**Hand-over note: cable plug for site power**

The customer hires out site distribution boards and needs a rewirable cable plug for 16 A three-phase leads. Their electricians fit and refit plugs on site, often in gloves. Volume is 500,000 a year, and the works cost should stay under €3.00.

**Rating:** 16 A, 400 V, three phases, neutral and earth, to IEC 60309-1 and -2. Between poles: clearance 5.5 mm, creepage 6.3 mm.

**Socket interface, fixed by the standard**
- Shroud 56.1 mm outside at the mouth, 48.8 ± 0.4 mm inside, 37 mm deep.
- Four 5 mm pins and a 7 mm earth pin, 36 to 37 mm long, at 72° on a 26.5 mm circle.
- Key 6 mm wide, reaching 32 mm from the axis, beside earth at the bottom.
- The socket lid's hook drops behind a catch on top: crest 37 to 39 mm from the axis, rear edge 88 to 91 mm from the mouth, at most 7 mm wide.

**Cable:** sheath 8 to 16 mm; flexible cores of 1 to 2.5 mm², stripped 10 to 12 mm. The terminals must take an insulated screwdriver with a 6 mm shaft, and nothing may drop out during wiring.

**Loads**
- 150 N to withdraw the plug.
- 150 N on a single pin when it is pushed in crooked.
- 80 N pull on the cable.
- 4 N m when the cable entry is tightened or slackened.

**Safety:** it may open only with a tool, needing less than 20 N, and a 4 N m twist must not open it.

**Environment:** outdoors, IP44 when plugged in, −25 to +40 °C.

**Size and mass:** at most 150 mm long, because board covers close over the leads. At most 160 g, like the plugs they hire out now.

## Design

### What the loads ask for

The socket fixes the front 37 mm and the catch for its lid. I am free behind that. Four load cases size the rest:

- **Withdrawal, 150 N:** from the hand through the housing into the contact insert and its pins.
- **Crooked push, 150 N on one pin:** the pin must not slide back into the wiring room.
- **Cable pull, 80 N:** into the housing and the lid, never into the terminals.
- **Twist, 4 N m:** tightening or slackening the cable entry also tries to turn the insert in the housing.

### Where the plug comes apart

| Choice | Options | Decision |
|---|---|---|
| Body split | Two long half shells; or a front insert in a one-piece housing | Half shells 131 mm long have about 260 mm of seam to seal. A round joint at 48 mm has about 150 mm and takes a standard O-ring. Insert. |
| Holding the insert | Two screws; or a twist lock with a latch | Two screws mean a million more a year, plus driving time. The €3.00 aim decides for the twist lock. |
| Housing material | Aluminium; or flame-retardant PA6 | The same walls in aluminium weigh about 2.3 times as much, and touchable metal needs earthing. PA6. |
| Holding the pins | Moulded in; a screwed plate; or snapped in | Moulding in means loading five pins each cycle; a plate adds a piece and screws. Snap. |
| Cable entry | Seal and clamp end to end; or seal inside the clamp | End to end, the same two pieces add about 28 mm: 159 mm against 150 allowed. Nested. |

### A twist lock that needs a tool

The insert's spigot enters the collar with three lugs in three grooves. A 40° turn brings the lugs into windows behind the collar's front rim, and the windows' ends stop the turn. The lugs bear on about 30 mm²: 150 / 30 = 5 MPa.

A latch on the insert springs into a window of its own. It is loaded end on, like a pawl. The edge it butts on lies 26.8 mm from the axis, so 4 N m gives 4 / 0.0268 = 149 N.

- The strut is 2.2 × 6.5 mm and 20.3 mm long. In acetal (2,800 MPa, ends taken as pinned) it buckles at π²EI/L² = 390 N. At 60 °C, with about 1,700 MPa, that falls to 235 N.
- On the same assumption, a strut in the insert's damp PA6 (about 1,000 MPa) would buckle at 138 N, which leaves no margin. So the latch is a separate acetal piece.
- Pressing its tip in by 1.9 mm takes 3EIδ/L³ = 11 N.

Raised arrows show open and shut. An O-ring on the insert's inner wall seals against the barrel. It has 1.5 mm for its 2 mm cord, a squeeze of a quarter.

### Pins that snap in and stay in

Each pin and its terminal are one piece of brass, so there is no joint between them to heat up. The 5 mm shaft carries 16 / 19.6 = 0.8 A/mm².

A shoulder takes the pull of withdrawal. Against the push, a hook in the plastic boss snaps into a neck in the pin. The boss is slit so that it can open over the pin's seat. The hook bears on about 3.8 mm², so 150 N gives 39 MPa. That is high for damp PA6 and is the tightest spot in the insert. The hooks must grip deeper; how deep they can still snap without cracking has to be worked out and tested.

### Wiring with one screwdriver

The wire bore is 3 mm across and 11 mm deep (earth 14). An M3 screw with a rounded end closes it to 0.2 mm, so a 1 mm² core is held. A core stripped 12 mm leaves 1 mm bare, inside a tower that stands 1.5 mm past the terminal.

The screws are reached from one side. A way 6.5 mm wide between the L2 and L3 towers leads to the two earth screws. Nibs 5.1 mm apart stop the 5.6 mm screw heads from backing out.

### One nut that grips and seals

The nut's inner cone closes six jaws on the sheath. Open, they pass 16.2 mm; after 7 mm of nut travel they close to about 6 mm. Their fingers also press the seal's cuff and lip onto the sheath. The pull runs through jaws, nut and thread into the housing.

Two pawls on the neck click in 24 teeth inside the nut, to resist slackening by vibration. I estimate that they hold 0.45 N m, still to be tested.

With the nut right off, nothing else would keep the gripper in the neck. So two barbs on its ring snap into windows in the neck, 30° from the top and from the bottom. At the sides they would run into the pawls on the way in. The windows lie behind the seal's flange, where they let no water into the wiring room. The barbs reach 0.45 mm past the bore, and still 0.2 mm with the ring hard over to one side. Going in, the 1.2 mm ring strains by 12tδ/L² = 12 × 1.2 × 0.45 / 14.2² = 3.2%, even if it bends only between two fingers. Acetal yields at about 8%.

### Something to pull on

Behind the collar the housing narrows to a scoop for two fingers. A rib behind it stands 4.2 mm above the waist and runs up into the fin that the lid hooks behind. The fin's crest is 38 mm from the axis and its rear edge 89 mm from the mouth. It is 6 mm wide, hollowed from both sides to a 2 mm web to save mass.

### Materials and processes at 500,000 a year

| Piece | Material | Process | What it asks of the shape |
|---|---|---|---|
| Front body | PA6 V0 | Injection moulding, side slides | Draft along the axis, only 0.3° in the shroud's bore; pin holes cored from both ends, meeting at the hooks |
| Housing | PA6 V0 | Injection moulding, two side halves, a core from each end, a slide for the top windows | Parting through the fin, with one of the neck's windows in each half; the inside follows the scoop and widens toward the collar |
| Latch | Acetal | Injection moulding | Steps that face along the draw, rounded root |
| Gland nut | PA6 | Injection moulding, unscrewing core | Flutes and teeth along the draw |
| Gripper | Acetal | Injection moulding, open and shut | Gaps between fingers where the mould halves meet; barbs flush with the ring's rear face |
| Cable seal | TPE | Injection moulding | Parting at the flange's rear edge; the soft cuff strips off the core |
| Phase and earth pins | Brass C360 | Turned from bar, drilled and tapped, tumbled | Terminal at bar size, 7 and 9 mm |

**Bought:** six M3 × 6 terminal screws with rounded ends, and one 44 × 2 EPDM O-ring.

### Order of assembly

1. Press the cable seal into the housing, turn the gripper's barbs in line with the neck's windows, push it in until it snaps and start the nut. The neck's six ribs would also let it in at four wrong turns, where it can't snap.
2. Run the screws into the pins, leaving the bores open.
3. Press the pins into the front body from the rear until they snap. The mouldings must have taken up moisture first, because dry PA6 may crack in the snap.
4. Press in the latch and stretch the O-ring into its groove.
5. Push the insert into the collar and twist until the latch clicks.

### Check against the brief

| Target | Verdict |
|---|---|
| Socket interface | Met at nominal size: shroud 56.1 mm outside, 48.6 to 49.0 inside; pins 36 and 37 long on a 26.5 mm circle; key 6 mm wide, reaching 32 mm; catch as above. The bore has half the draft of the other walls, since the full 0.6° would run from 48.4 to 49.2 mm and leave no room for moulding scatter. Whether scatter and the swelling of damp PA6 together stay within the 0.2 mm this frees each way is to be measured |
| 16 A, 400 V to IEC 60309 | To be tested for heating and insulation |
| Clearance 5.5, creepage 6.3 mm | To be tested. Pins stand 9.6 mm apart at the face; I estimate 7.4 mm of air round the terminal walls |
| Sheath 8 to 16 mm | Met for passing 16 mm, and the jaws close below 8 mm; grip and sealing to be tested |
| Cores of 1 to 2.5 mm² | Met: 3 mm bore, closed to 0.2 mm. An earth core stripped only 10 mm ends about under the middle of the front screw, so the rear screw does most of the holding. It sits 17.5 − 13.5 = 4 mm in from the terminal's end, as a live pole's only screw does (11.5 − 7.5), and grips that core no less |
| 6 mm screwdriver, nothing loose | Met for a driver whose tip passes the 5.1 mm between the nibs: 6.5 mm way. **Not yet shown for the captive screws:** ISO 7045 allows heads down to 5.3 mm, and draft opens the nibs to 5.2 mm at the rear earth screw. The nibs must stand closer, or the heads be bought to a tighter size. With the nut right off, the gripper's barbs keep it in the neck, with at least 0.2 mm of hold |
| Refitting in gloves | To be tried on site, above all the small terminal screws |
| 150 N withdrawal | To be tested; lugs at 5 MPa |
| 150 N on one pin | **Missed for now:** hook at 39 MPa, which must grip deeper |
| 80 N cable pull, 4 N m at the entry | To be tested |
| 4 N m twist does not open it | To be tested; 149 N on a strut that buckles at 235 N warm |
| Tool release under 20 N | To be tested; 11 N worked out for the latch, without friction. The nut still turns back by hand, as said below |
| IP44, −25 to +40 °C | To be tested |
| 150 mm long | Met: 131 mm, nut slack |
| 160 g | **Missed: 181 g** |
| €3.00 | Not costed. Served by the screwless housing, snapped-in pins, bare brass and one screw size |

The mass is the clear shortfall. The five solid pins weigh about 76 g (8.9 cm³ × 8.5 g/cm³), and the standard fixes about half of that. Hollowing the fin and the key does not make up for it. The missing 21 g must come out of the brass behind the face and the plastic walls; how much each can give has to be worked out against the loads. The small hooks behind the pins fall short too. The other trade-off is the moisture step before assembly. One question of safety stays open: a firm hand can still turn the nut back over its pawls, while the brief lets the plug open only with a tool. Either the nut needs a lock that only a tool frees, or the customer must say that this rule doesn't cover the nut.

Open points, none of them in the model below yet:
- Deeper pin hooks: these hold up release.
- Lighter brass and walls: these hold it up too, since they change pins and moulds.
- Closer nibs, or screw heads bought to a tighter size: one of them is needed before release.
- A lock on the nut that only a tool frees, unless the customer exempts the nut: to be settled before release.

design.py (build123d, millimetres) builds the pieces and their assembly, and ends with product, the parts list, where each made piece names the folder of its shop programs. Its other words: bodies: what moves as one, the first standing still; joins: how the copies of a body hold; joints: a tree, each at 0 in the pose drawn; after: joints that move first; holds_by: the pair that keeps a setting, or hand, or load; stops: copies that meet at the end of a range; followers: pushed along until they touch; order: each copy with the way it comes from, and how far; show: about six seconds of the product at work; stands: false if it is held, hung or bolted down; comes_out: pulls right out; bends: pressed aside as the other moves; limbs: a latch, tab or flap that bends as part of its piece; yearly: how many are made in a year; spec: the ratings, loads, sizes and flows of such a product; turn: leaves its place by turning; tools: tool points with their payload.

FILE: design.py
"""Industrial plug, 16 A, 400 V, 3P+N+E, 6 h, IP44. The axis is x; angles run from the fin toward -y."""
from functools import cache
from math import cos, radians, sin, tan

from build123d import *


DRAFT = 0.6
SLOPE = tan(radians(DRAFT))
PLAY = 0.2
WALL = 2.5
MARK = 0.2  # height of the moulded alignment arrows

# Front body, depths from the mouth. Band, bore, floor, key and pins: IEC 60309-2, 16 A, 3P+N+E
BAND_R, BAND_L = 56.1 / 2, 7.5
BORE_R, SHROUD_L = 48.8 / 2, 37
SHROUD_R = 27
KEY_W, KEY_R = 6, 32
PIN_CIRCLE_R = 26.5 / 2
FLANGE_R, FLANGE_AT, JOINT_AT = 31, 36, 38.5
TAB_W, TAB_R = 7, 34.5
PANEL_AT, PANEL_L, PANEL_W, PANEL_DEPTH = 19.5, 21, 29, 0.5
ARROW_AT, ARROW_L, ARROW_W, ARROW_LINE = 26, 6.5, 8, 1
FLOOR_AT = SHROUD_L + WALL
SPIGOT_R, SPIGOT_IN_R, SPIGOT_END = 28.2, 26.5, 49
STEP_R, STEP_AT, LIP_R, LIP_IN_R = 23.7, 50.5, 22.8, 21.5  # inner wall, with the floor of the O-ring's groove
BEAD_R, BEAD_AT, LIP_END, BEAD_FLAT = 23.6, 53.2, 54.2, 21.5  # the groove's rear wall, open at top and bottom for the mould's core
RIM_TAPER = 0.2  # draft of these walls
O_RING_D, O_RING_CORD, O_RING_STRETCH = 44, 2, 1  # stretched into its groove, and squeezed by a quarter
SEAT_AT, TOWER_WALL, TOWER_OVER = 50, 1, 1.5
HOOK_L, SLIT_SHARE, SLIT_L = 2.5, 0.6, 9.5  # each boss is slit by a share of the pin's seat, so that its hook can spring over it
HOOK_LEAD, HOOK_RUN_OUT = 0.3, 0.3  # the hook runs out toward the slit
GAP_AT, GAP_W, GAP_L = 4.2, 2, 7  # channels that join the inner wall are parted from their boss, which must spring
CHANNEL_W, CHANNEL_L, NIB_AT, NIB_GAP = 6, 10.3, 9.4, 5.1  # the nibs keep the screws captive
DRIVER_D = 6.5  # an insulated screwdriver passes between the towers to the earth screws

# Pins, from the shoulder
PHASE = dict(d=5, length=49, neck_d=6, seat_d=6.8, terminal_d=7, terminal_l=11.5, bore_l=11, screws=[7.5])
EARTH = dict(d=7, length=50, neck_d=7.2, seat_d=8, terminal_d=9, terminal_l=17.5, bore_l=14, screws=[7.5, 13.5])
TIP_R, TERMINAL_CHAMFER = 1.5, 0.3
NECK_L, SEAT_END, SEAT_CHAMFER, PRESS = HOOK_L + 0.1, SEAT_AT - SHROUD_L, 1.5, 0.1
STRAIGHT_AT, SEAT_TAPER = 8.7, 0.06  # behind its straight part, the seat follows the hole's draft
WIRE_D, WIRE_MOUTH_D, DRILL_POINT = 3, 4.4, 118  # pillar terminal of IEC 60309-1, size 2: 1 to 2.5 mm2 flexible, to 4 mm2 solid
SCREW_D, SCREW_L, SCREW_PITCH, SCREW_TIP, TAPPED_PAST = 3, 6, 0.5, 0.8, 0.6  # tapped past the bore's centre
SCREW_TRAVEL, SCREW_BACK = 2.8, 0.2  # down to the floor of the bore; back to the nibs
# Poles: pin, place on the circle, lean of its screws from the top
POLES = {"PE": (EARTH, 180, 0), "L1": (PHASE, -108, -18), "L2": (PHASE, -36, 0), "L3": (PHASE, 36, 0), "N": (PHASE, 108, 18)}

# Twist lock, depths from the collar's face
TWIST = 40
WINDOW_AT, WINDOW_END = 5, 9.5
SIDE_WINDOW = (-18, 0.5)  # z
TOP_WINDOW = (1.5, 11.5)  # y, on each side of the bar
FAR_WINDOW, LATCH_WINDOW = (-18, -10.5), (3, 11.5)  # z
LUG_R, LUG_END, RAMP_L, RAMP_H = 29.8, 9, 2, 0.6
TOP_LUG, NEAR_LUG, FAR_LUG = (-1.6, -10.5), (-2, -17), (-17.9, -11.5)  # leading end, trailing end
GROOVES, GROOVE_L = [(21, 62), (126, 168), (-114, -71), (-38, -26)], LUG_END + 2 * PLAY  # ways in for lugs and latch

# Latch, placed by angles
LATCH_AT, LATCH_W, STRUT_W, LATCH_T, LATCH_SWING = JOINT_AT + LUG_END + PLAY, 4, 6.5, 2.2, 5.4
TONGUE, CATCH, ROOT, HEEL, FOOT_END, TAIL_END = -64, -68, -109, -112.5, -122, -141
TAIL_T, BARB_ARC, BARB_H, BARB_L = 0.9, 4, 0.7, 2.5
BARB_WINDOW = (-21.5, -19.1)  # z

# Housing, depths from the collar's face
RIM_R, RIM_L = 32.5, 2
COLLAR_R, COLLAR_L, COLLAR_IN_R = 31.4, 12, SPIGOT_R + PLAY
BARREL_R = 26.8
SCOOP_AT, SCOOP_ANGLE, SCOOP_BLEND = 26.5, 41, 25
WAIST_R, NECK_R = 17.5, 17.1
SPINE_W, SPINE_LEAN = 12, 8
RIB_R, RIB_AT, RIB_T, RIB_LEAVES = 21.7, 45.5, 2.2, 48
FIN_R, FIN_W, FIN_WEB, FIN_FOOT, FIN_END = 38, 6, 2, 26.5, 50.5  # catch for the socket's lid, IEC 60309-2
THREAD_D, THREAD_PITCH, THREAD_AT, NECK_END = 37, 2, 61.5, 70.5  # pitch and length
NECK_IN_R, POCKET_R, LEDGE_R, LEDGE_AT = 15, 14, 11, 51.5
PAWLS, PAWL_R, PAWL_W, PAWL_END, NOSE_R, NOSE_L = (90, -90), 16.3, 7, 78.5, 17.2, 3  # they click in the nut's teeth

# Gland nut, depths from its mouth
NUT_AT, NUT_L, NUT_R, NUT_END_R = 60.5, 32, 21.5, 19.1
SKIRT_R, SKIRT_IN_R, SKIRT_L = 22.6, 21.3, 7.3
FLUTES, FLUTE_TURN, FLUTE_D, FLUTE_R, PAD_R, PAD_END = 6, 43, 6.5, 19.6, 20.4, 18
NUT_THREAD_AT, NUT_TRAVEL = 3.5, 7
NUT_THREAD_END = NECK_END - NUT_AT + NUT_TRAVEL
CONE_AT, CONE_R, ENTRY_R, SLEEVE_R = 24.5, 13.7, 8.3, 15.3
TEETH, TOOTH_R, TOOTH_ROOT_R = 24, 16.7, 17.3
TOOTH_RAMP, TOOTH_BACK = 25, 45  # flanks of teeth and pawls: easy to tighten, stiff to undo

# Seal and gripper
SEAL_T, SEAL_SQUEEZE, SEAL_L, SEAL_R, SEAL_WALL = 2.5, 0.4, 30.5, 12.3, 1.6
CUFF_L, CUFF_R, CUFF_IN_R, SEAL_LIP_AT, SEAL_HOLE_D = 5, 11.8, 9, 27, 12  # the lip stretches over thick cables; the fingers close it on thin ones
GRIPPER_AT = LEDGE_AT + SEAL_T - SEAL_SQUEEZE
RING_L, RING_IN_R, RING_KEY_W = 4.5, 13.6, 3
SNAPS, SNAP_L, SNAP_H, SNAP_ARC = (30, 210), 2.5, 0.7, 14  # barbs on the ring, clear of the pawls
SNAP_WINDOW_AT, SNAP_WINDOW = 5.6, (11.8, 14.5)  # their windows in the neck run sideways, as the mould opens: start, z
FINGERS, FINGER_END, FINGER_R, FINGER_T, FINGER_W, FINGER_END_W = 6, 31.5, 13.6, 1.3, 10, 7.6
JAW_AT, JAW_END, JAW_W, JAW_R = 29.5, 35, 3.3, 8.1  # open, the jaws pass a cable of 16; shut, they bite into one of 8
FINGER_ROOT_R, FINGER_DRAFT = FINGER_R + SLOPE * (JAW_AT - RING_L), 1.3  # the inner face's draft thickens a finger toward its jaw


def polar(r, angle):
    """(y, z) of a point round the axis."""
    return -r * sin(radians(angle)), r * cos(radians(angle))


def off_axis(point):
    return Vector(0, point.Y, point.Z).length


def outline(*corners, plane=Plane.XZ):
    """A closed sketch through corners (u, v) or (u, v, radius)."""
    with BuildSketch(plane) as sketch:
        Polygon(*[corner[:2] for corner in corners], align=None)
        for u, v, *radius in corners:
            if radius:
                fillet(sketch.vertices().sort_by_distance((u, v))[0], *radius)
    return sketch.sketch


def sector(front, back, inner, outer, start=0, end=360):
    """Part of a ring about the axis, between two depths and two angles."""
    with BuildPart() as ring:
        face = outline((-front, inner), (-front, outer), (-back, outer), (-back, inner))
        revolve(face.rotate(Axis.X, start), Axis.X, end - start)
    return ring.part


def mark(radius, angle, *corners, line=0):
    """A raised figure that follows a round wall; with a line's width, only its outline."""
    figure = outline(*corners, plane=Plane.XY)
    with BuildPart() as part:
        extrude(figure - offset(figure, -line, mode=Mode.PRIVATE) if line else figure, radius + 1)
        add(sector(0, 40, radius - 1, radius + MARK), mode=Mode.INTERSECT)
    return part.part.rotate(Axis.X, angle)


def pole_place(pin, angle, lean):
    """Where a pin's shoulder sits in the front body: z toward its tip, x toward its screws."""
    return Plane((-SEAT_AT, *polar(PIN_CIRCLE_R, angle)), x_dir=(0, *polar(1, lean)), z_dir=(1, 0, 0)).location


def tower(pin, parted):
    """Keyhole wall round a terminal, on the slit boss that takes the pin. Its channel ends in two nibs over the screw's head."""
    floor, room, high = SEAT_AT - FLOOR_AT, (pin["terminal_d"] + PLAY) / 2, pin["terminal_l"] + TOWER_OVER
    top, flare, left = Plane.XY.offset(-high), SLOPE * high, (Align.MIN, Align.CENTER)
    rise, boss = SLOPE * (high - pin["screws"][0]), room + TOWER_WALL
    with BuildPart() as part:
        with BuildSketch(top):
            Circle(boss + flare)
            Rectangle(CHANNEL_L, CHANNEL_W + 2 * (TOWER_WALL + flare), align=left)
        extrude(amount=high + floor, taper=-DRAFT)
        with BuildSketch(top):
            Circle(room + flare)
        extrude(amount=high, taper=DRAFT, mode=Mode.SUBTRACT)
        for start, end, width, depth in ((0, NIB_AT + rise, CHANNEL_W + 2 * flare, high),  # channel
                                         (boss, NIB_AT + rise, CHANNEL_W + 2 * flare, high + floor),
                                         (boss + 1, CHANNEL_L + 1, NIB_GAP + 2 * rise, high + floor)):  # between the nibs
            with BuildSketch(top), Locations((start, 0)):
                Rectangle(end - start, width, align=left)
            extrude(amount=depth, taper=DRAFT, mode=Mode.SUBTRACT)
        half = SLIT_SHARE * pin["seat_d"] / 2
        root = half - SLOPE * SLIT_L
        slit = outline((half + flare, -high), (root, SLIT_L, root - 0.1), (-root, SLIT_L, root - 0.1), (-half - flare, -high), plane=Plane.YZ)
        extrude(slit, boss + 1, dir=(1, 0, 0), mode=Mode.SUBTRACT)
        if parted:
            with BuildSketch(top), Locations((GAP_AT, 0)):
                Rectangle(GAP_W, 2 * CHANNEL_W, align=left)
            extrude(amount=high + GAP_L, taper=DRAFT, mode=Mode.SUBTRACT)
    return part.part


def pin_hole(pin):
    """A hook with a lead-in, which snaps into the pin's neck, and the tight seat in front of it."""
    hook, tight = pin["neck_d"] / 2, (pin["seat_d"] - PRESS) / 2
    with BuildPart() as hole:
        revolve(outline((0, 0), (hook + HOOK_LEAD / 2, 0), (hook, HOOK_LEAD), (hook, HOOK_L), (tight - SEAT_TAPER, HOOK_L),
                        (tight, STRAIGHT_AT), (tight, SEAT_END - SEAT_CHAMFER), (tight + 0.1, SEAT_END), (0, SEAT_END)), Axis.Z)
        with BuildSketch(), Locations((HOOK_RUN_OUT, 0)):
            Circle(hook)
        extrude(amount=HOOK_L)
    return hole.part


def lug(plane, way, lead, trail):
    """A twist-lock lug with a ramp at its leading end."""
    front, back = -JOINT_AT - WINDOW_AT - PLAY / 2, -JOINT_AT - LUG_END
    ramp = lead + (RAMP_L if trail > lead else -RAMP_L)
    with BuildPart() as part:
        side = outline((front - RAMP_H, lead), (front, ramp), (front, trail, 0.8), (back, trail, 0.5), (back, lead, 0.5), plane=plane)
        extrude(side, LUG_R, dir=way)
        add(sector(JOINT_AT, SPIGOT_END, SPIGOT_R - 1, LUG_R), mode=Mode.INTERSECT)
    return part.part


@cache
def make_front_body():
    bore = SLOPE * SHROUD_L / 4  # half the usual draft, to leave room for scatter in the standard's tolerance
    with BuildPart() as towers:
        for name, pole in POLES.items():
            add(pole_place(*pole) * tower(pole[0], parted=name in ("L2", "L3")))
        revolve(outline((0, 0), (0, LIP_R - 0.3), (-BEAD_AT - 0.3, LIP_R - 0.3), (-BEAD_AT - 0.3, BEAD_R - 0.2), (-75, BEAD_R - 0.45), (-75, 0)),
                Axis.X, mode=Mode.INTERSECT)
        way = DRIVER_D / 2 - SLOPE * (SEAT_AT + PHASE["screws"][0])  # between L2 and L3
        extrude(outline((0, way), (0, -way), (-75, -way - SLOPE * 75), (-75, way + SLOPE * 75), plane=Plane.XY), LIP_R, dir=(0, 0, 1), mode=Mode.SUBTRACT)
    with BuildPart() as bead:
        revolve(outline((-BEAD_AT, LIP_R - 0.1), (-BEAD_AT - 0.1, BEAD_R, 0.2), (-LIP_END, BEAD_R, 0.3), (-LIP_END, LIP_R - 0.1)), Axis.X)
        Box(200, 200, 2 * BEAD_FLAT, mode=Mode.INTERSECT)
    with BuildPart() as panel:
        with BuildSketch(Plane.XZ), Locations((-PANEL_AT, 0)):
            RectangleRounded(PANEL_L, PANEL_W, 2.5)
        extrude(amount=BAND_R)
        add(sector(0, FLANGE_AT, SHROUD_R - PANEL_DEPTH, BAND_R), mode=Mode.INTERSECT)
    with BuildPart() as body:
        revolve(outline(
            (-SHROUD_L, 0), (-SHROUD_L, BORE_R - bore, 0.5), (0, BORE_R + bore, 0.4),  # floor and bore
            (0, BAND_R, 0.5), (-BAND_L, BAND_R, 1), (-BAND_L - 1.3, SHROUD_R),  # mouth band
            (-FLANGE_AT + 0.2, SHROUD_R, 2.5), (-FLANGE_AT, FLANGE_R, 0.5), (-JOINT_AT, FLANGE_R, 0.3),  # flange
            (-JOINT_AT, SPIGOT_R), (-SPIGOT_END, SPIGOT_R, 0.5), (-SPIGOT_END, SPIGOT_IN_R + RIM_TAPER), (-FLOOR_AT, SPIGOT_IN_R),
            (-FLOOR_AT, STEP_R + RIM_TAPER), (-STEP_AT, STEP_R), (-STEP_AT, LIP_R), (-LIP_END, LIP_R - RIM_TAPER / 5),  # O-ring's groove
            (-LIP_END, LIP_IN_R), (-FLOOR_AT, LIP_IN_R - RIM_TAPER), (-FLOOR_AT, 0)), Axis.X)
        add(bead.part)
        # Key at the mouth, and the tab in line with it on the flange
        for at, length, width, reach in ((0, BAND_L, KEY_W, KEY_R), (FLANGE_AT, JOINT_AT - FLANGE_AT, TAB_W, TAB_R)):
            with BuildSketch(Plane.YZ.offset(-at)):
                SlotOverall(2 * reach, width, rotation=90)
                split(bisect_by=Plane.XZ.offset(SHROUD_R - 1))
            extrude(amount=-length)
        with BuildSketch(Plane.XZ), Locations((-BAND_L / 2, KEY_W / 2 - KEY_R)):  # the key is cored from the far side
            SlotOverall(BAND_L - 4, 1.5)
        extrude(amount=-KEY_W, taper=-DRAFT, mode=Mode.SUBTRACT)
        add(panel.part, mode=Mode.SUBTRACT)  # rating panel
        for angle, line in ((TWIST / 2, 0), (-TWIST / 2, ARROW_LINE)):  # a full arrow for shut, a hollow one for open
            add(mark(SHROUD_R, angle, (-ARROW_AT, ARROW_W / 2), (-ARROW_AT - ARROW_L, 0), (-ARROW_AT, -ARROW_W / 2), line=line))
        add(lug(Plane.XY, (0, 0, 1), *TOP_LUG))
        add(lug(Plane.XZ, (0, -1, 0), *NEAR_LUG))
        add(lug(Plane.XZ, (0, 1, 0), *FAR_LUG))
        # For the latch: a rib beside its foot, the notch in which it swings, a window for its barb
        add(sector(FLOOR_AT, LATCH_AT - STRUT_W - PLAY, STEP_R - 0.5, SPIGOT_IN_R + 0.5, ROOT + 0.3, ROOT + 3))
        add(sector(LATCH_AT - STRUT_W - PLAY, LIP_END, STEP_R + 1, LUG_R, HEEL, TONGUE + 3.5), mode=Mode.SUBTRACT)
        with BuildSketch(Plane.XZ), Locations((-LATCH_AT - PLAY / 2, BARB_WINDOW[0])):
            Rectangle(BARB_L + PLAY, BARB_WINDOW[1] - BARB_WINDOW[0], align=Align.MIN)
        barb = extrude(amount=-SPIGOT_R, taper=-DRAFT / 3, mode=Mode.PRIVATE)
        add(barb & sector(JOINT_AT, SPIGOT_END, STEP_R + 1, LUG_R), mode=Mode.SUBTRACT)
        add(towers.part)
        for pole in POLES.values():
            add(pole_place(*pole) * pin_hole(pole[0]), mode=Mode.SUBTRACT)
    return body.part


def grip(inset, end):
    """Barrel, scoop, waist and the spine under the fin; inset by the wall, it is the room inside."""
    rise, lean = tan(radians(SCOOP_ANGLE)), tan(radians(SPINE_LEAN))
    scoop, half = -SCOOP_AT + inset / sin(radians(SCOOP_ANGLE)), SPINE_W / 2 - inset
    cone = outline((10, 0), (10, -BARREL_R - (10 - scoop) * rise), (scoop - BARREL_R / rise, 0))
    side = [(half + lean * (BARREL_R - z), z) for z in (0, 40)]

    def bar(radius, at):
        return outline((-COLLAR_L, 0), *[(-x, inset - radius - SLOPE * (at - x)) for x in (COLLAR_L, end)], (-end, 0))

    def creases(radius):
        return [e for e in part.edges() if -end + 1 < e.center().X < 1 - SCOOP_AT
                and all(abs(off_axis(e @ t) - radius + inset) < 0.5 for t in (0, 0.5, 1))]

    with BuildPart() as part:
        revolve(cone, Axis.X)
        extrude(outline(*side, *[(-y, z) for y, z in side[::-1]], plane=Plane.YZ.offset(-75)), 70, taper=-DRAFT)
        with Locations((0, 0, 20)):
            Box(200, 200, 36, mode=Mode.INTERSECT)
        fillet([e for e in part.edges().filter_by(GeomType.BSPLINE) if 5 < e.center().Z < 35], SCOOP_BLEND + inset)
        add(split(revolve(cone, Axis.X, mode=Mode.PRIVATE), Plane.XY.offset(2), Keep.BOTTOM, mode=Mode.PRIVATE))
        revolve(bar(BARREL_R, COLLAR_L), Axis.X, mode=Mode.INTERSECT)
        revolve(bar(WAIST_R, RIB_AT), Axis.X)
        if not inset:
            fillet(creases(BARREL_R), 3)
            fillet(creases(WAIST_R), 1.5)
    return part.part


def fin():
    """The finger rib, which runs up into the fin: an arch on a middle web."""
    back, crown, foot = -RIB_AT - RIB_T, -RIB_AT + 1, BARREL_R - 2
    with BuildSketch() as side:
        with BuildLine():
            Polyline((back, 29), (back, -RIB_R - 1), (-RIB_AT, -RIB_R - 1), (-RIB_AT, 29))
            TangentArc((-RIB_AT, 29), (back, FIN_R - 2), tangent=(0, 1))
            Line((back, FIN_R - 2), (crown, FIN_R - 2))
            TangentArc((crown, FIN_R - 2), (-FIN_FOOT - 3.5, foot), tangent=(1, 0))
            Line((-FIN_FOOT - 3.5, foot), (-FIN_FOOT, foot))
            TangentArc((crown, FIN_R), (-FIN_FOOT, foot), tangent=(1, 0))
            Polyline((crown, FIN_R), (-FIN_END, FIN_R), (-FIN_END, FIN_R - 2))
            TangentArc((back, 29), (-FIN_END, FIN_R - 2), tangent=(0, 1))
        make_face()
    y, z = polar(RIB_R, -RIB_LEAVES)
    waist = z + (y - FIN_W / 2) * tan(radians(RIB_LEAVES))
    with BuildSketch(Plane.YZ) as drop:
        with BuildLine():
            FilletPolyline((y, z), (FIN_W / 2, waist), (FIN_W / 2, FIN_R + 1), radius=16)
            mirror(about=Plane.YZ)
            Line((-FIN_W / 2, FIN_R + 1), (FIN_W / 2, FIN_R + 1))
            ThreePointArc((y, z), (0, -RIB_R), (-y, z))
        make_face()
    with BuildPart() as part:
        add(extrude(side.sketch, RIB_R + 1, taper=DRAFT, mode=Mode.PRIVATE), rotation=(90, 0, 0))
        mirror(about=Plane.XZ)
        extrude(drop.sketch, -FIN_END - 1, mode=Mode.INTERSECT)
        rim = [face for face in part.faces() if abs(face.normal_at().Y) > 0.5 or face.center().Z < 0]
        fillet([edge for edge in part.edges() if sum(edge in face.edges() for face in rim) == 1 and edge.center().Z != foot], 0.6)
        with BuildSketch(Plane.XZ):
            with BuildLine():
                TangentArc((crown, FIN_R - 1), (-FIN_FOOT - 2, foot), tangent=(1, 0))
                Polyline((-FIN_FOOT - 2, foot), (back + 1, foot), (back + 1, 32), (back - 1, FIN_R - 1), (crown, FIN_R - 1))
            make_face()
        extrude(amount=FIN_WEB / 2, both=True)
    return part.part


def window(plane, ends, corner=0.8):
    """A window through the collar, square to the plane and between two ends."""
    with BuildPart() as part:
        with BuildSketch(plane.offset(20)), Locations((-(WINDOW_AT + WINDOW_END) / 2, sum(ends) / 2)):
            RectangleRounded(WINDOW_END - WINDOW_AT, abs(ends[1] - ends[0]), corner)
        extrude(amount=15, taper=-DRAFT)
    return part.part


def collar_room():
    """The bore for the spigot, with the grooves by which lugs and latch go in."""
    shoulder, bore = SPIGOT_END - JOINT_AT + PLAY, BARREL_R - WALL
    with BuildPart() as room:
        revolve(outline((0, 0), (0, COLLAR_IN_R + SLOPE * shoulder), (-shoulder, COLLAR_IN_R), (-shoulder, bore + 0.7),
                        (-COLLAR_L, bore), (-COLLAR_L, 0)), Axis.X)
        groove = outline((0, bore), (0, LUG_R + PLAY + SLOPE * GROOVE_L), (-GROOVE_L, LUG_R + PLAY), (-GROOVE_L, bore))
        for start, end in GROOVES:
            revolve(groove.rotate(Axis.X, start), Axis.X, end - start)
    return room.part


def tooth(at, tip, root):
    """The section of a ratchet tooth at the top, pointing from one radius to another."""
    high = root - tip
    with BuildSketch(Plane.YZ.offset(-at)) as section:
        Polygon((0, tip), (-high / tan(radians(TOOTH_RAMP)), root), (high / tan(radians(TOOTH_BACK)), root), align=None)
    return section.sketch


def pawl():
    """A spring tongue on the neck's end, with a nose that the nut's teeth ride over."""
    inner, half = NECK_IN_R + SLOPE * (NECK_END - GRIPPER_AT), PAWL_W / 2
    with BuildPart() as nose:
        extrude(tooth(PAWL_END - NOSE_L, NOSE_R + 0.1, PAWL_R - 0.4), NOSE_L, dir=(-1, 0, 0))
        revolve(outline((NOSE_L - PAWL_END, 0), (NOSE_L - PAWL_END, NOSE_R - 0.2), (0.8 - PAWL_END, NOSE_R), (-PAWL_END, TOOTH_R - 0.2), (-PAWL_END, 0)),
                Axis.X, mode=Mode.INTERSECT)
    with BuildPart() as part:
        revolve(outline((-NECK_END, inner), (-NECK_END, PAWL_R), (-PAWL_END, PAWL_R - 0.1), (-PAWL_END, inner + 0.1)), Axis.X)
        extrude(outline((-NECK_END, half), (-PAWL_END, half - 0.5), (-PAWL_END, 0.5 - half), (-NECK_END, -half), plane=Plane.XY),
                NOSE_R, dir=(0, 0, 1), mode=Mode.INTERSECT)
        add(nose.part)
    return part.part


@cache
def make_housing():
    with BuildPart() as housing:
        add(grip(0, RIB_AT + 1))
        revolve(outline(  # neck and thread
            (-RIB_AT - 1, 0), (-RIB_AT - 1, WAIST_R - 0.1), (-THREAD_AT, NECK_R), (-THREAD_AT - 0.5, THREAD_D / 2),
            (0.6 - NECK_END, THREAD_D / 2), (-NECK_END, THREAD_D / 2 - 0.8), (-NECK_END, 0)), Axis.X)
        add(fin())
        fillet([edge for edge in housing.edges(Select.NEW) if edge.center().X > -RIB_AT - RIB_T / 2], 0.8)
        revolve(outline(  # collar
            (0, 0), (0, RIM_R, 0.5), (-RIM_L, RIM_R, 0.5), (-RIM_L - 0.8, COLLAR_R, 1), (-COLLAR_L, COLLAR_R - 0.2, 1.5),
            (-COLLAR_L - 1.2, BARREL_R + 0.8, 1.5), (-COLLAR_L - 2.8, BARREL_R - 0.2), (-COLLAR_L - 2.8, 0)), Axis.X)
        # The inside
        add(grip(WALL, RIB_AT - 0.5), mode=Mode.SUBTRACT)
        add(collar_room(), mode=Mode.SUBTRACT)
        revolve(outline(
            (1 - RIB_AT, 0), (1 - RIB_AT, WAIST_R - WALL + SLOPE), (2 - LEDGE_AT, WAIST_R - WALL - SLOPE * (LEDGE_AT - 2 - RIB_AT), 1),
            (2 - LEDGE_AT, LEDGE_R), (-LEDGE_AT, LEDGE_R), (-LEDGE_AT, POCKET_R),  # ledge and pocket for the cable seal
            (-GRIPPER_AT, POCKET_R), (-GRIPPER_AT, NECK_IN_R),  # shoulder for the gripper
            (-NECK_END, NECK_IN_R + SLOPE * (NECK_END - GRIPPER_AT)), (-NECK_END, 0)), Axis.X, mode=Mode.SUBTRACT)
        with BuildSketch(Plane.YZ.offset(-GRIPPER_AT)), PolarLocations(NECK_IN_R, FINGERS, 90):  # ribs that key the gripper
            Rectangle(2 * (NECK_IN_R - FINGER_ROOT_R - PLAY), RING_KEY_W)
        extrude(amount=-RING_L - 1, taper=DRAFT)
        add([pawl().rotate(Axis.X, angle) for angle in PAWLS])
        with BuildSketch(Plane.XZ.offset(SNAP_WINDOW_AT)), Locations((SNAP_L / 2 - GRIPPER_AT - RING_L, sum(SNAP_WINDOW) / 2)):  # for the gripper's barbs
            Rectangle(SNAP_L + PLAY, SNAP_WINDOW[1] - SNAP_WINDOW[0])
        slot = extrude(amount=THREAD_D / 2 - SNAP_WINDOW_AT, taper=-DRAFT, mode=Mode.PRIVATE)
        add([slot, slot.rotate(Axis.X, 180)], mode=Mode.SUBTRACT)
        top = window(Plane.XY, TOP_WINDOW)
        add([window(Plane.XZ, SIDE_WINDOW), top, top.mirror(Plane.XZ), window(Plane.XZ, FAR_WINDOW).mirror(Plane.XZ)], mode=Mode.SUBTRACT)
        fillet([edge for edge in housing.edges(Select.NEW) if min(off_axis(edge @ t) for t in (0, 1)) > COLLAR_R - 0.3], 0.4)
        add(window(Plane.XZ, LATCH_WINDOW, 0.3).mirror(Plane.XZ), mode=Mode.SUBTRACT)
        add(mark(COLLAR_R - 0.1, TWIST / 2 + 7.5, (-WINDOW_END, -1.5), (-WINDOW_AT, -1.5), (-(WINDOW_AT + WINDOW_END) / 2, 2)))
    return housing.part


@cache
def make_gland_nut():
    roof = NUT_L - WALL
    with BuildPart() as flute:
        with BuildSketch(Plane.YZ.offset(-SKIRT_L)), Locations((0, FLUTE_R + FLUTE_D / 2)):
            Circle(FLUTE_D / 2)
        extrude(amount=-NUT_L, taper=-DRAFT)
        revolve(outline((0, 0), (0, PAD_R + SLOPE * PAD_END), (-PAD_END, PAD_R), (-PAD_END - 1.5, FLUTE_R - 1), (-PAD_END - 1.5, 0)),
                Axis.X, mode=Mode.SUBTRACT)  # the thread's wall shows as a pad in each flute
    with BuildPart() as nut:
        revolve(outline(
            (0, SKIRT_IN_R), (0, SKIRT_R, 0.4), (-SKIRT_L, SKIRT_R - 0.2, 0.4), (-SKIRT_L, NUT_R),  # skirt
            (-NUT_L + 12, NUT_R - 0.4, 70), (-NUT_L, NUT_END_R, 4.5),  # dome
            (-NUT_L, CONE_R + 0.4), (2 - NUT_L, CONE_R, 0.5), (2 - NUT_L, CONE_R - 1.2, 0.5), (-NUT_L, CONE_R - 2.6),  # cored behind the cone
            (-NUT_L, ENTRY_R + 0.1, 0.5),
            (1 - NUT_L, ENTRY_R), (-CONE_AT, CONE_R), (-CONE_AT, CONE_R + 0.7), (-roof, SLEEVE_R, 0.4),  # cone
            (-roof, TOOTH_ROOT_R - 0.15, 0.4), (-NUT_THREAD_END, TOOTH_ROOT_R), (-NUT_THREAD_END, THREAD_D / 2),
            (-NUT_THREAD_AT - 0.7, THREAD_D / 2), (1.5 - NUT_THREAD_AT, SKIRT_IN_R - 0.1, 1)), Axis.X)
        add([flute.part.rotate(Axis.X, FLUTE_TURN + i * 360 / FLUTES) for i in range(FLUTES)], mode=Mode.SUBTRACT)
        fillet([edge for edge in nut.edges(Select.NEW) if edge.center().X < -SKIRT_L - 1 and off_axis(edge.center()) > NUT_R - 0.3], 0.8)
        rib = extrude(tooth(NUT_THREAD_END, TOOTH_R, TOOTH_ROOT_R + 0.1), roof - NUT_THREAD_END, dir=(-1, 0, 0), taper=-DRAFT, mode=Mode.PRIVATE)
        add([rib.rotate(Axis.X, (i + 0.5) * 360 / TEETH) for i in range(TEETH)])
    return nut.part


def gripper_bore():
    """The ring's bore, with a flat under each finger."""
    with BuildSketch(Plane.YZ) as bore:
        RegularPolygon(FINGER_ROOT_R - FINGER_T, FINGERS, major_radius=False)
        Circle(RING_IN_R, mode=Mode.INTERSECT)
    return bore.sketch


def blade(side, widths):
    """A side outline, cut to its widths: (x, width) from front to back."""
    with BuildPart() as part:
        extrude(side, FINGER_W, both=True)
        plan = [(x, width / 2) for x, width in widths]
        extrude(outline(*plan, *[(x, -y) for x, y in plan[::-1]], plane=Plane.XY), NECK_IN_R, mode=Mode.INTERSECT)
    return part.part


@cache
def make_gripper():
    """A keyed ring of spring fingers. Each ends in a jaw, on whose shoulder the nut's cone bears."""
    inner = FINGER_ROOT_R - FINGER_T - tan(radians(FINGER_DRAFT)) * (JAW_AT - RING_L)
    arm = blade(outline((-RING_L, FINGER_ROOT_R - FINGER_T), (-RING_L, FINGER_ROOT_R), (-JAW_AT, FINGER_R), (-FINGER_END, FINGER_R - 0.4),
                        (-FINGER_END, inner + 0.1), (-JAW_AT, inner)),
                [(-RING_L, FINGER_W), (-JAW_AT, FINGER_END_W), (-FINGER_END, JAW_W - 1)])
    jaw = blade(outline((-JAW_AT, JAW_R), (-JAW_AT, FINGER_R), (-FINGER_END, FINGER_R, 1), (-JAW_END, JAW_R + 1.5), (-JAW_END, JAW_R + 0.8)),
                [(-JAW_AT, JAW_W), (-JAW_END, JAW_W - 0.2)])
    with BuildPart() as gripper:
        with BuildSketch(Plane.YZ):
            Circle(NECK_IN_R - PLAY)
            with PolarLocations(NECK_IN_R, FINGERS, 90):
                Rectangle(2 * (NECK_IN_R - FINGER_ROOT_R), RING_KEY_W + PLAY, mode=Mode.SUBTRACT)
        extrude(amount=-RING_L)
        extrude(gripper_bore(), -RING_L, mode=Mode.SUBTRACT)
        ring = NECK_IN_R - PLAY
        barb = outline((-RING_L, ring - 0.2), (-RING_L, ring + SNAP_H), (0.5 - RING_L, ring + SNAP_H), (SNAP_L - RING_L, ring - 0.2))
        for angle in SNAPS:  # the barbs snap into the neck's windows
            revolve(barb.rotate(Axis.X, angle - SNAP_ARC / 2), Axis.X, SNAP_ARC)
        add([(arm + jaw).rotate(Axis.X, i * 360 / FINGERS) for i in range(FINGERS)])
    return gripper.part


@cache
def make_cable_seal():
    """A flange, tight in its pocket, and a sleeve inside the fingers, which press its cuff and lip on the sheath."""
    rim, hole, cuff = POCKET_R + SEAL_SQUEEZE, SEAL_HOLE_D / 2, CUFF_L - SEAL_L
    with BuildPart() as seal:
        revolve(outline(
            (0, SEAL_R - SEAL_WALL), (0, rim), (-SEAL_T, rim), (-SEAL_T, SEAL_R), (-SEAL_L, CUFF_R, 0.5),  # flange and sleeve
            (-SEAL_L, CUFF_IN_R + 0.8), (-SEAL_LIP_AT - 0.7, hole), (-SEAL_LIP_AT, hole), (-SEAL_LIP_AT - 1.3, CUFF_IN_R, 0.3),  # lead-in and lip
            (cuff, CUFF_IN_R + 0.1), (cuff + 2.5, CUFF_R - SEAL_WALL + 0.1)), Axis.X)
    return seal.part


@cache
def make_latch():
    """A pawl: a straight spring strut that butts on its window's edge, and with its heel on the spigot."""
    outer, wall, deep = SPIGOT_R - PLAY / 2, SPIGOT_IN_R + RIM_TAPER, LATCH_AT - FLOOR_AT
    (root_y, root_z), (tip_y, tip_z), (tongue_y, tongue_z) = polar(outer, ROOT), polar(LUG_R, CATCH), polar(SPIGOT_R, TONGUE)
    with BuildPart() as latch:
        strut = outline(
            polar(outer, ROOT - 2), (root_y, root_z), (tip_y, tip_z), (tip_y - 1.7, tip_z),  # back and catch
            (tongue_y, tongue_z), (tongue_y - 0.9, tongue_z), (tip_y - LATCH_T - 0.3, tip_z - 5),  # tongue, under the window's edge
            (root_y - LATCH_T, root_z + 0.6, 0.8), polar(STEP_R + 0.5, ROOT), polar(STEP_R + 0.5, ROOT - 2), plane=Plane.YZ)
        extrude(strut, STRUT_W)
        add(sector(-STRUT_W, -LATCH_W, outer, LUG_R + 1), mode=Mode.SUBTRACT)  # only the catch is as narrow as the window
        add(sector(-STRUT_W, 0, STEP_R + 1, outer, HEEL, ROOT))
        foot = outline((0, STEP_R + 0.05), (0, wall + 0.05), (deep, SPIGOT_IN_R + PRESS), (deep, STEP_R + RIM_TAPER))
        revolve(foot.rotate(Axis.X, FOOT_END), Axis.X, ROOT - FOOT_END)
        # A spring tail, whose barb keeps the foot in its slot
        add(sector(-LATCH_W, 0, SPIGOT_IN_R - TAIL_T, SPIGOT_IN_R, TAIL_END, FOOT_END))
        barb = outline((0, SPIGOT_IN_R), (0, SPIGOT_IN_R + BARB_H), (0.5, SPIGOT_IN_R + BARB_H), (BARB_L, SPIGOT_IN_R))
        revolve(barb.rotate(Axis.X, TAIL_END), Axis.X, BARB_ARC)
    return latch.part


def pin(d, length, neck_d, seat_d, terminal_d, terminal_l, bore_l, screws):
    """Contact pin, seat, the neck for the boss's hook, and a pillar terminal with its tapped cross holes."""
    end, mouth = -terminal_l, (WIRE_MOUTH_D - WIRE_D) / 2
    core, point = (SCREW_D - SCREW_PITCH) / 2, tan(radians(DRILL_POINT / 2))
    with BuildPart() as part:
        revolve(outline(
            (0, length), (d / 2, length, TIP_R), (d / 2, SEAT_END), (seat_d / 2, SEAT_END - SEAT_CHAMFER), (seat_d / 2, STRAIGHT_AT),
            (seat_d / 2 - SEAT_TAPER, NECK_L), (neck_d / 2, NECK_L), (neck_d / 2, 0), (terminal_d / 2, 0),
            (terminal_d / 2, end + TERMINAL_CHAMFER), (terminal_d / 2 - TERMINAL_CHAMFER, end),
            (WIRE_MOUTH_D / 2, end), (WIRE_D / 2, end + mouth), (WIRE_D / 2, end + bore_l), (0, end + bore_l + WIRE_D / 2 / point)), Axis.Z)
        for at in screws:
            revolve(outline((terminal_d, -at), (terminal_d, SCREW_D / 2 - at), (-TAPPED_PAST, SCREW_D / 2 - at), (-TAPPED_PAST, core - at),
                            (core / point - WIRE_D / 2, core - at), (-WIRE_D / 2, -at)), Axis((0, 0, -at), (1, 0, 0)), mode=Mode.SUBTRACT)
    return part.part


def make_phase_pin():
    return pin(**PHASE)


def make_earth_pin():
    return pin(**EARTH)


def make_terminal_screw():
    """M3 terminal screw with the pan head of ISO 7045. Its rounded end fills the wire bore down to the floor."""
    with BuildPart() as screw:
        with BuildSketch(Plane.XZ):
            with BuildLine():
                TangentArc((0, -SCREW_L), (SCREW_D / 2, SCREW_TIP - SCREW_L), tangent=(1, 0))
                Polyline((SCREW_D / 2, SCREW_TIP - SCREW_L), (SCREW_D / 2, 0), (2.8, 0), (2.8, 1.55))
                TangentArc((0, 2.4), (2.8, 1.55), tangent=(1, 0))
                Line((0, 2.4), (0, -SCREW_L))
            make_face()
        revolve(axis=Axis.Z)
        with BuildSketch(Plane.XY.offset(2.4)):  # cross recess
            Rectangle(3, 0.7)
            Rectangle(0.7, 3)
        extrude(amount=-1.5, mode=Mode.SUBTRACT)
    return screw.part


def make_joint_seal():
    """O-ring between the front body's inner wall and the barrel."""
    with BuildPart() as ring:
        Torus((O_RING_D + O_RING_STRETCH + O_RING_CORD) / 2, O_RING_CORD / 2)
    return ring.part


FRONT = Pos(0, 0, TAB_R)
REAR = FRONT * Pos(-JOINT_AT, 0, 0)
LATCH = FRONT * Pos(-LATCH_AT, 0, 0)
GRIPPER = REAR * Pos(-GRIPPER_AT, 0, 0)
PINS = {name: FRONT * pole_place(*pole) for name, pole in POLES.items()}
LIVE = ["L1", "L2", "L3", "N"]
# Screws stand open, their tips clear of the wire bores
SCREWS = {name: [PINS[name] * Location((WIRE_D / 2 + SCREW_L, 0, -at), (0, 90, 0)) for at in size["screws"]]
          for name, (size, *_) in POLES.items()}

if __name__ == "__main__":
    phase_pin, screw = make_phase_pin(), make_terminal_screw()
    assembly = Compound(children=[
        REAR * make_housing(),  # Housing-1
        FRONT * make_front_body(),  # Front body-1
        LATCH * make_latch(),  # Latch-1
        FRONT * Location((-(STEP_AT + BEAD_AT) / 2, 0, 0), (0, 90, 0)) * make_joint_seal(),  # Joint seal-1
        PINS["PE"] * make_earth_pin(),  # Earth pin-1
        *[PINS[name] * phase_pin for name in LIVE],  # Phase pin
        *[place * screw for name in POLES for place in SCREWS[name]],  # Terminal screw
        REAR * Pos(SEAL_SQUEEZE / 2 - LEDGE_AT, 0, 0) * make_cable_seal(),  # Cable seal-1
        GRIPPER * make_gripper(),  # Gripper-1
        REAR * Pos(-NUT_AT, 0, 0) * make_gland_nut(),  # Gland nut-1
    ])

RED, ON_AXIS = "#e8432a plastic", [0, 0, TAB_R]
PIN_COPIES = {"PE": "Earth pin-1", **{name: f"Phase pin-{i + 1}" for i, name in enumerate(LIVE)}}
SCREW_COPIES = {f"Terminal screw-{i + 1}": seat for i, seat in enumerate((name, place) for name in POLES for place in SCREWS[name])}
FINGER_SWING, PAWL_SWING, OPEN = 11.7, 5, 45
NUT_TURN, SCREW_TURN = 360 * NUT_TRAVEL / THREAD_PITCH, 360 * SCREW_TRAVEL / SCREW_PITCH
NUT_OFF, SCREW_OFF = 360 * (NECK_END - NUT_AT - NUT_THREAD_AT + 1) / THREAD_PITCH, 360 * SCREW_BACK / SCREW_PITCH
OPENED = {"latch": LATCH_SWING, "twist": TWIST, "open": OPEN}


def limb(name, copy, place, corners, root, axis, swing):
    """A part of a piece that bends about its root: what lies between the corners."""
    return {"name": name, "of": copy, "box": [[min(c) for c in zip(*corners)], [max(c) for c in zip(*corners)]],
            "at": list((place * Pos(root)).position), "axis": axis, "range": [0, swing]}


def latch_limb():
    corners = [(-1, *polar(STEP_R, ROOT + 1)), (STRUT_W + 1, *polar(LUG_R + 3, TONGUE))]
    return limb("latch", "Latch-1", LATCH, corners, (LATCH_W / 2, *polar(SPIGOT_R - LATCH_T / 2, ROOT)), [1, 0, 0], LATCH_SWING)


def finger_limb(i):
    angle = i * 360 / FINGERS
    corners = [(x, *polar(r, angle + side)) for x in (-RING_L - 0.5, -JAW_END - 1) for r in (JAW_R, NECK_IN_R) for side in (-22, 22)]
    root = (-RING_L, *polar(FINGER_ROOT_R - FINGER_T / 2, angle))
    return limb(f"finger {i + 1}", "Gripper-1", GRIPPER, corners, root, [0, *polar(1, angle + 90)], FINGER_SWING)


def pawl_limb(i):
    angle = PAWLS[i]
    corners = [(x, *polar(r, angle + side)) for x in (-NECK_END - 0.2, -PAWL_END - 1) for r in (POCKET_R, THREAD_D / 2) for side in (-15, 15)]
    root = (-NECK_END, *polar((NECK_IN_R + PAWL_R) / 2, angle))
    return limb(f"pawl {i + 1}", "Housing-1", REAR, corners, root, [0, *polar(1, angle + 90)], PAWL_SWING)


def pole_steps(name):
    """The screws are run into a pin, and the pin is pressed in from the rear until the hook snaps, the heads passing under the nibs."""
    screws = [copy for copy, (pole, _) in SCREW_COPIES.items() if pole == name]
    steps = [{"put": [PIN_COPIES[name]]}, {"put": screws, "from": list(SCREWS[name][0].z_axis.direction), "travel": 10}]
    return [{"group": name, "steps": steps}, {"put": [f"@{name}"], "from": [-1, 0, 0], "travel": 70}]


LIMBS = [latch_limb(), *map(finger_limb, range(FINGERS)), *map(pawl_limb, range(len(PAWLS)))]

product = {
    "name": "Industrial plug 16 A 400 V 3P+N+E IP44",
    "yearly": 500000,
    "pieces": {
        "Housing": {"folder": "housing", "material": "PA6 V0", "finish": RED,
                    "threads": [{"male": True, "d": THREAD_D, "pitch": THREAD_PITCH, "from": [-THREAD_AT, 0, 0], "to": [-NECK_END, 0, 0]}]},
        "Front body": {"folder": "front_body", "material": "PA6 V0", "finish": RED},
        "Latch": {"folder": "latch", "material": "acetal (POM)", "finish": "black plastic"},
        "Gland nut": {"folder": "gland_nut", "material": "PA6", "finish": "#cfd2d2 plastic",
                      "threads": [{"male": False, "d": THREAD_D, "pitch": THREAD_PITCH, "from": [-NUT_THREAD_AT, 0, 0], "to": [-NUT_THREAD_END, 0, 0]}]},
        "Gripper": {"folder": "gripper", "material": "acetal (POM)", "finish": "dark grey plastic"},
        "Cable seal": {"folder": "cable_seal", "material": "TPE", "finish": "black rubber"},
        "Phase pin": {"folder": "phase_pin", "material": "brass C360", "finish": "brass"},
        "Earth pin": {"folder": "earth_pin", "material": "brass C360", "finish": "brass"},
        "Terminal screw": {"bought": "terminal screw M3x6, pan head, rounded end", "material": "steel", "finish": "zinc steel",
                           "threads": [{"male": True, "d": SCREW_D, "pitch": SCREW_PITCH, "from": [0, 0, 0], "to": [0, 0, -SCREW_L]}]},
        "Joint seal": {"bought": f"ORING {O_RING_D}x{O_RING_CORD}", "material": "rubber EPDM"},
    },
    "bodies": {"housing": ["Housing-1", "Cable seal-1", "Gripper-1"], "nut": ["Gland nut-1"],
               "front": ["Front body-1", "Latch-1", *PIN_COPIES.values()], "seal": ["Joint seal-1"], **{copy: [copy] for copy in SCREW_COPIES}},
    "joins": [[copy, "Front body-1", how] for copy in [*PIN_COPIES.values(), "Latch-1"] for how in ("press", "snap")]
             + [["Cable seal-1", "Housing-1", "press"], ["Gripper-1", "Housing-1", "snap"]],
    "joints": [
        {"name": "gland", "type": "screw", "on": "housing", "moves": "nut", "at": ON_AXIS, "axis": [1, 0, 0], "pitch": THREAD_PITCH,
         "range": [-NUT_OFF, NUT_TURN], "comes_out": True, "holds_by": ["Housing-1", "Gland nut-1"]},
        {"name": "open", "type": "slide", "on": "housing", "moves": "seal", "at": ON_AXIS, "axis": [1, 0, 0], "range": [0, OPEN],
         "after": {"latch": LATCH_SWING, "twist": TWIST}, "comes_out": True},
        {"name": "twist", "type": "hinge", "on": "seal", "moves": "front", "at": ON_AXIS, "axis": [1, 0, 0], "range": [0, TWIST],
         "after": {"latch": LATCH_SWING}, "holds_by": ["Latch-1", "Housing-1"]},
        *[{"name": f"clamp {i + 1}", "type": "screw", "on": "front", "moves": copy, "at": list(place.position),
           "axis": list(-place.z_axis.direction), "pitch": SCREW_PITCH, "range": [-SCREW_OFF, SCREW_TURN], "after": OPENED}
          for i, (copy, (_, place)) in enumerate(SCREW_COPIES.items())],
    ],
    # Nut and screws reach their stops only when empty; in use the cable and its cores stop them sooner
    "stops": [{"joint": "gland", "at": NUT_TURN, "between": ["Gland nut-1", "Housing-1"]},
              {"joint": "twist", "at": 0, "between": ["Front body-1", "Housing-1"]},
              {"joint": "twist", "at": TWIST, "between": ["Front body-1", "Housing-1"]},
              *[{"joint": f"clamp {i + 1}", "at": at, "between": [copy, other]} for i, (copy, (pole, _)) in enumerate(SCREW_COPIES.items())
                for at, other in ((SCREW_TURN, PIN_COPIES[pole]), (-SCREW_OFF, "Front body-1"))]],
    "limbs": LIMBS,
    "followers": [{"joint": part["name"], "between": [part["name"], "Gland nut-1"], "toward": -1} for part in LIMBS[1:]],
    "bends": [["Cable seal-1", f"finger {i + 1}"] for i in range(FINGERS)],
    "order": [
        {"put": ["Housing-1"]},
        {"put": ["Cable seal-1"], "from": [-1, 0, 0], "travel": 30},
        {"put": ["Gripper-1"], "from": [-1, 0, 0], "travel": 22},
        {"put": ["Gland nut-1"], "from": [-1, 0, 0], "travel": 30},
        {"group": "insert", "steps": [
            {"put": ["Front body-1"]},
            *[step for name in POLES for step in pole_steps(name)],
            {"put": ["Latch-1"], "from": [-1, 0, 0], "travel": 15},
            {"put": ["Joint seal-1"], "from": [-1, 0, 0], "travel": 22}]},
        {"put": ["@insert"], "turn": {"at": ON_AXIS, "axis": [1, 0, 0], "angle": TWIST}, "from": [1, 0, 0], "travel": 35},
    ],
    # Wiring it: press the latch, twist open, run the terminal screws down, twist shut, tighten the gland.
    "show": [{"move": {"latch": LATCH_SWING}, "seconds": 0.3}, {"move": {"twist": TWIST}, "seconds": 0.7}, {"move": {"open": OPEN}, "seconds": 0.8},
             {"move": {f"clamp {i + 1}": SCREW_TURN for i in range(len(SCREW_COPIES))}, "seconds": 1.2},
             {"move": {"open": 0}, "seconds": 0.8}, {"move": {"twist": 0}, "seconds": 0.7}, {"move": {"latch": 0}, "seconds": 0.2},
             {"move": {"gland": NUT_TURN}, "seconds": 1.8}],
    "stands": False,
    "spec": {"mates": [["Front body-1", "CEE 16 5 plug"]], "volts": 400, "amps": 16, "hz": 50, "ka": 10, "watts_lost": 1, "ip": "IP44",
             "size": [131, 65, 72.5], "grams": 181,
             "swap": {"pull": [-1, 0, 0], "grip": "Housing-1", "release": "the socket's lid, lifted off the fin", "live": True, "tools": False},
             "loads": [{"on": "Front body-1", "newtons": 150, "way": [1, 0, 0]},  # withdrawal from the socket
                       *[{"on": PIN_COPIES[name], "newtons": 150, "way": [-1, 0, 0]} for name in ("PE", "L1")],  # plugging in, all on one pin
                       {"on": "Gland nut-1", "newtons": 80, "way": [-1, 0, 0]},  # pull on the cable, which the jaws hand on to the nut
                       {"joint": "gland", "newton_metres": 4}, {"joint": "twist", "newton_metres": 4}]},  # the nut's torque, which the latch takes in slackening
}
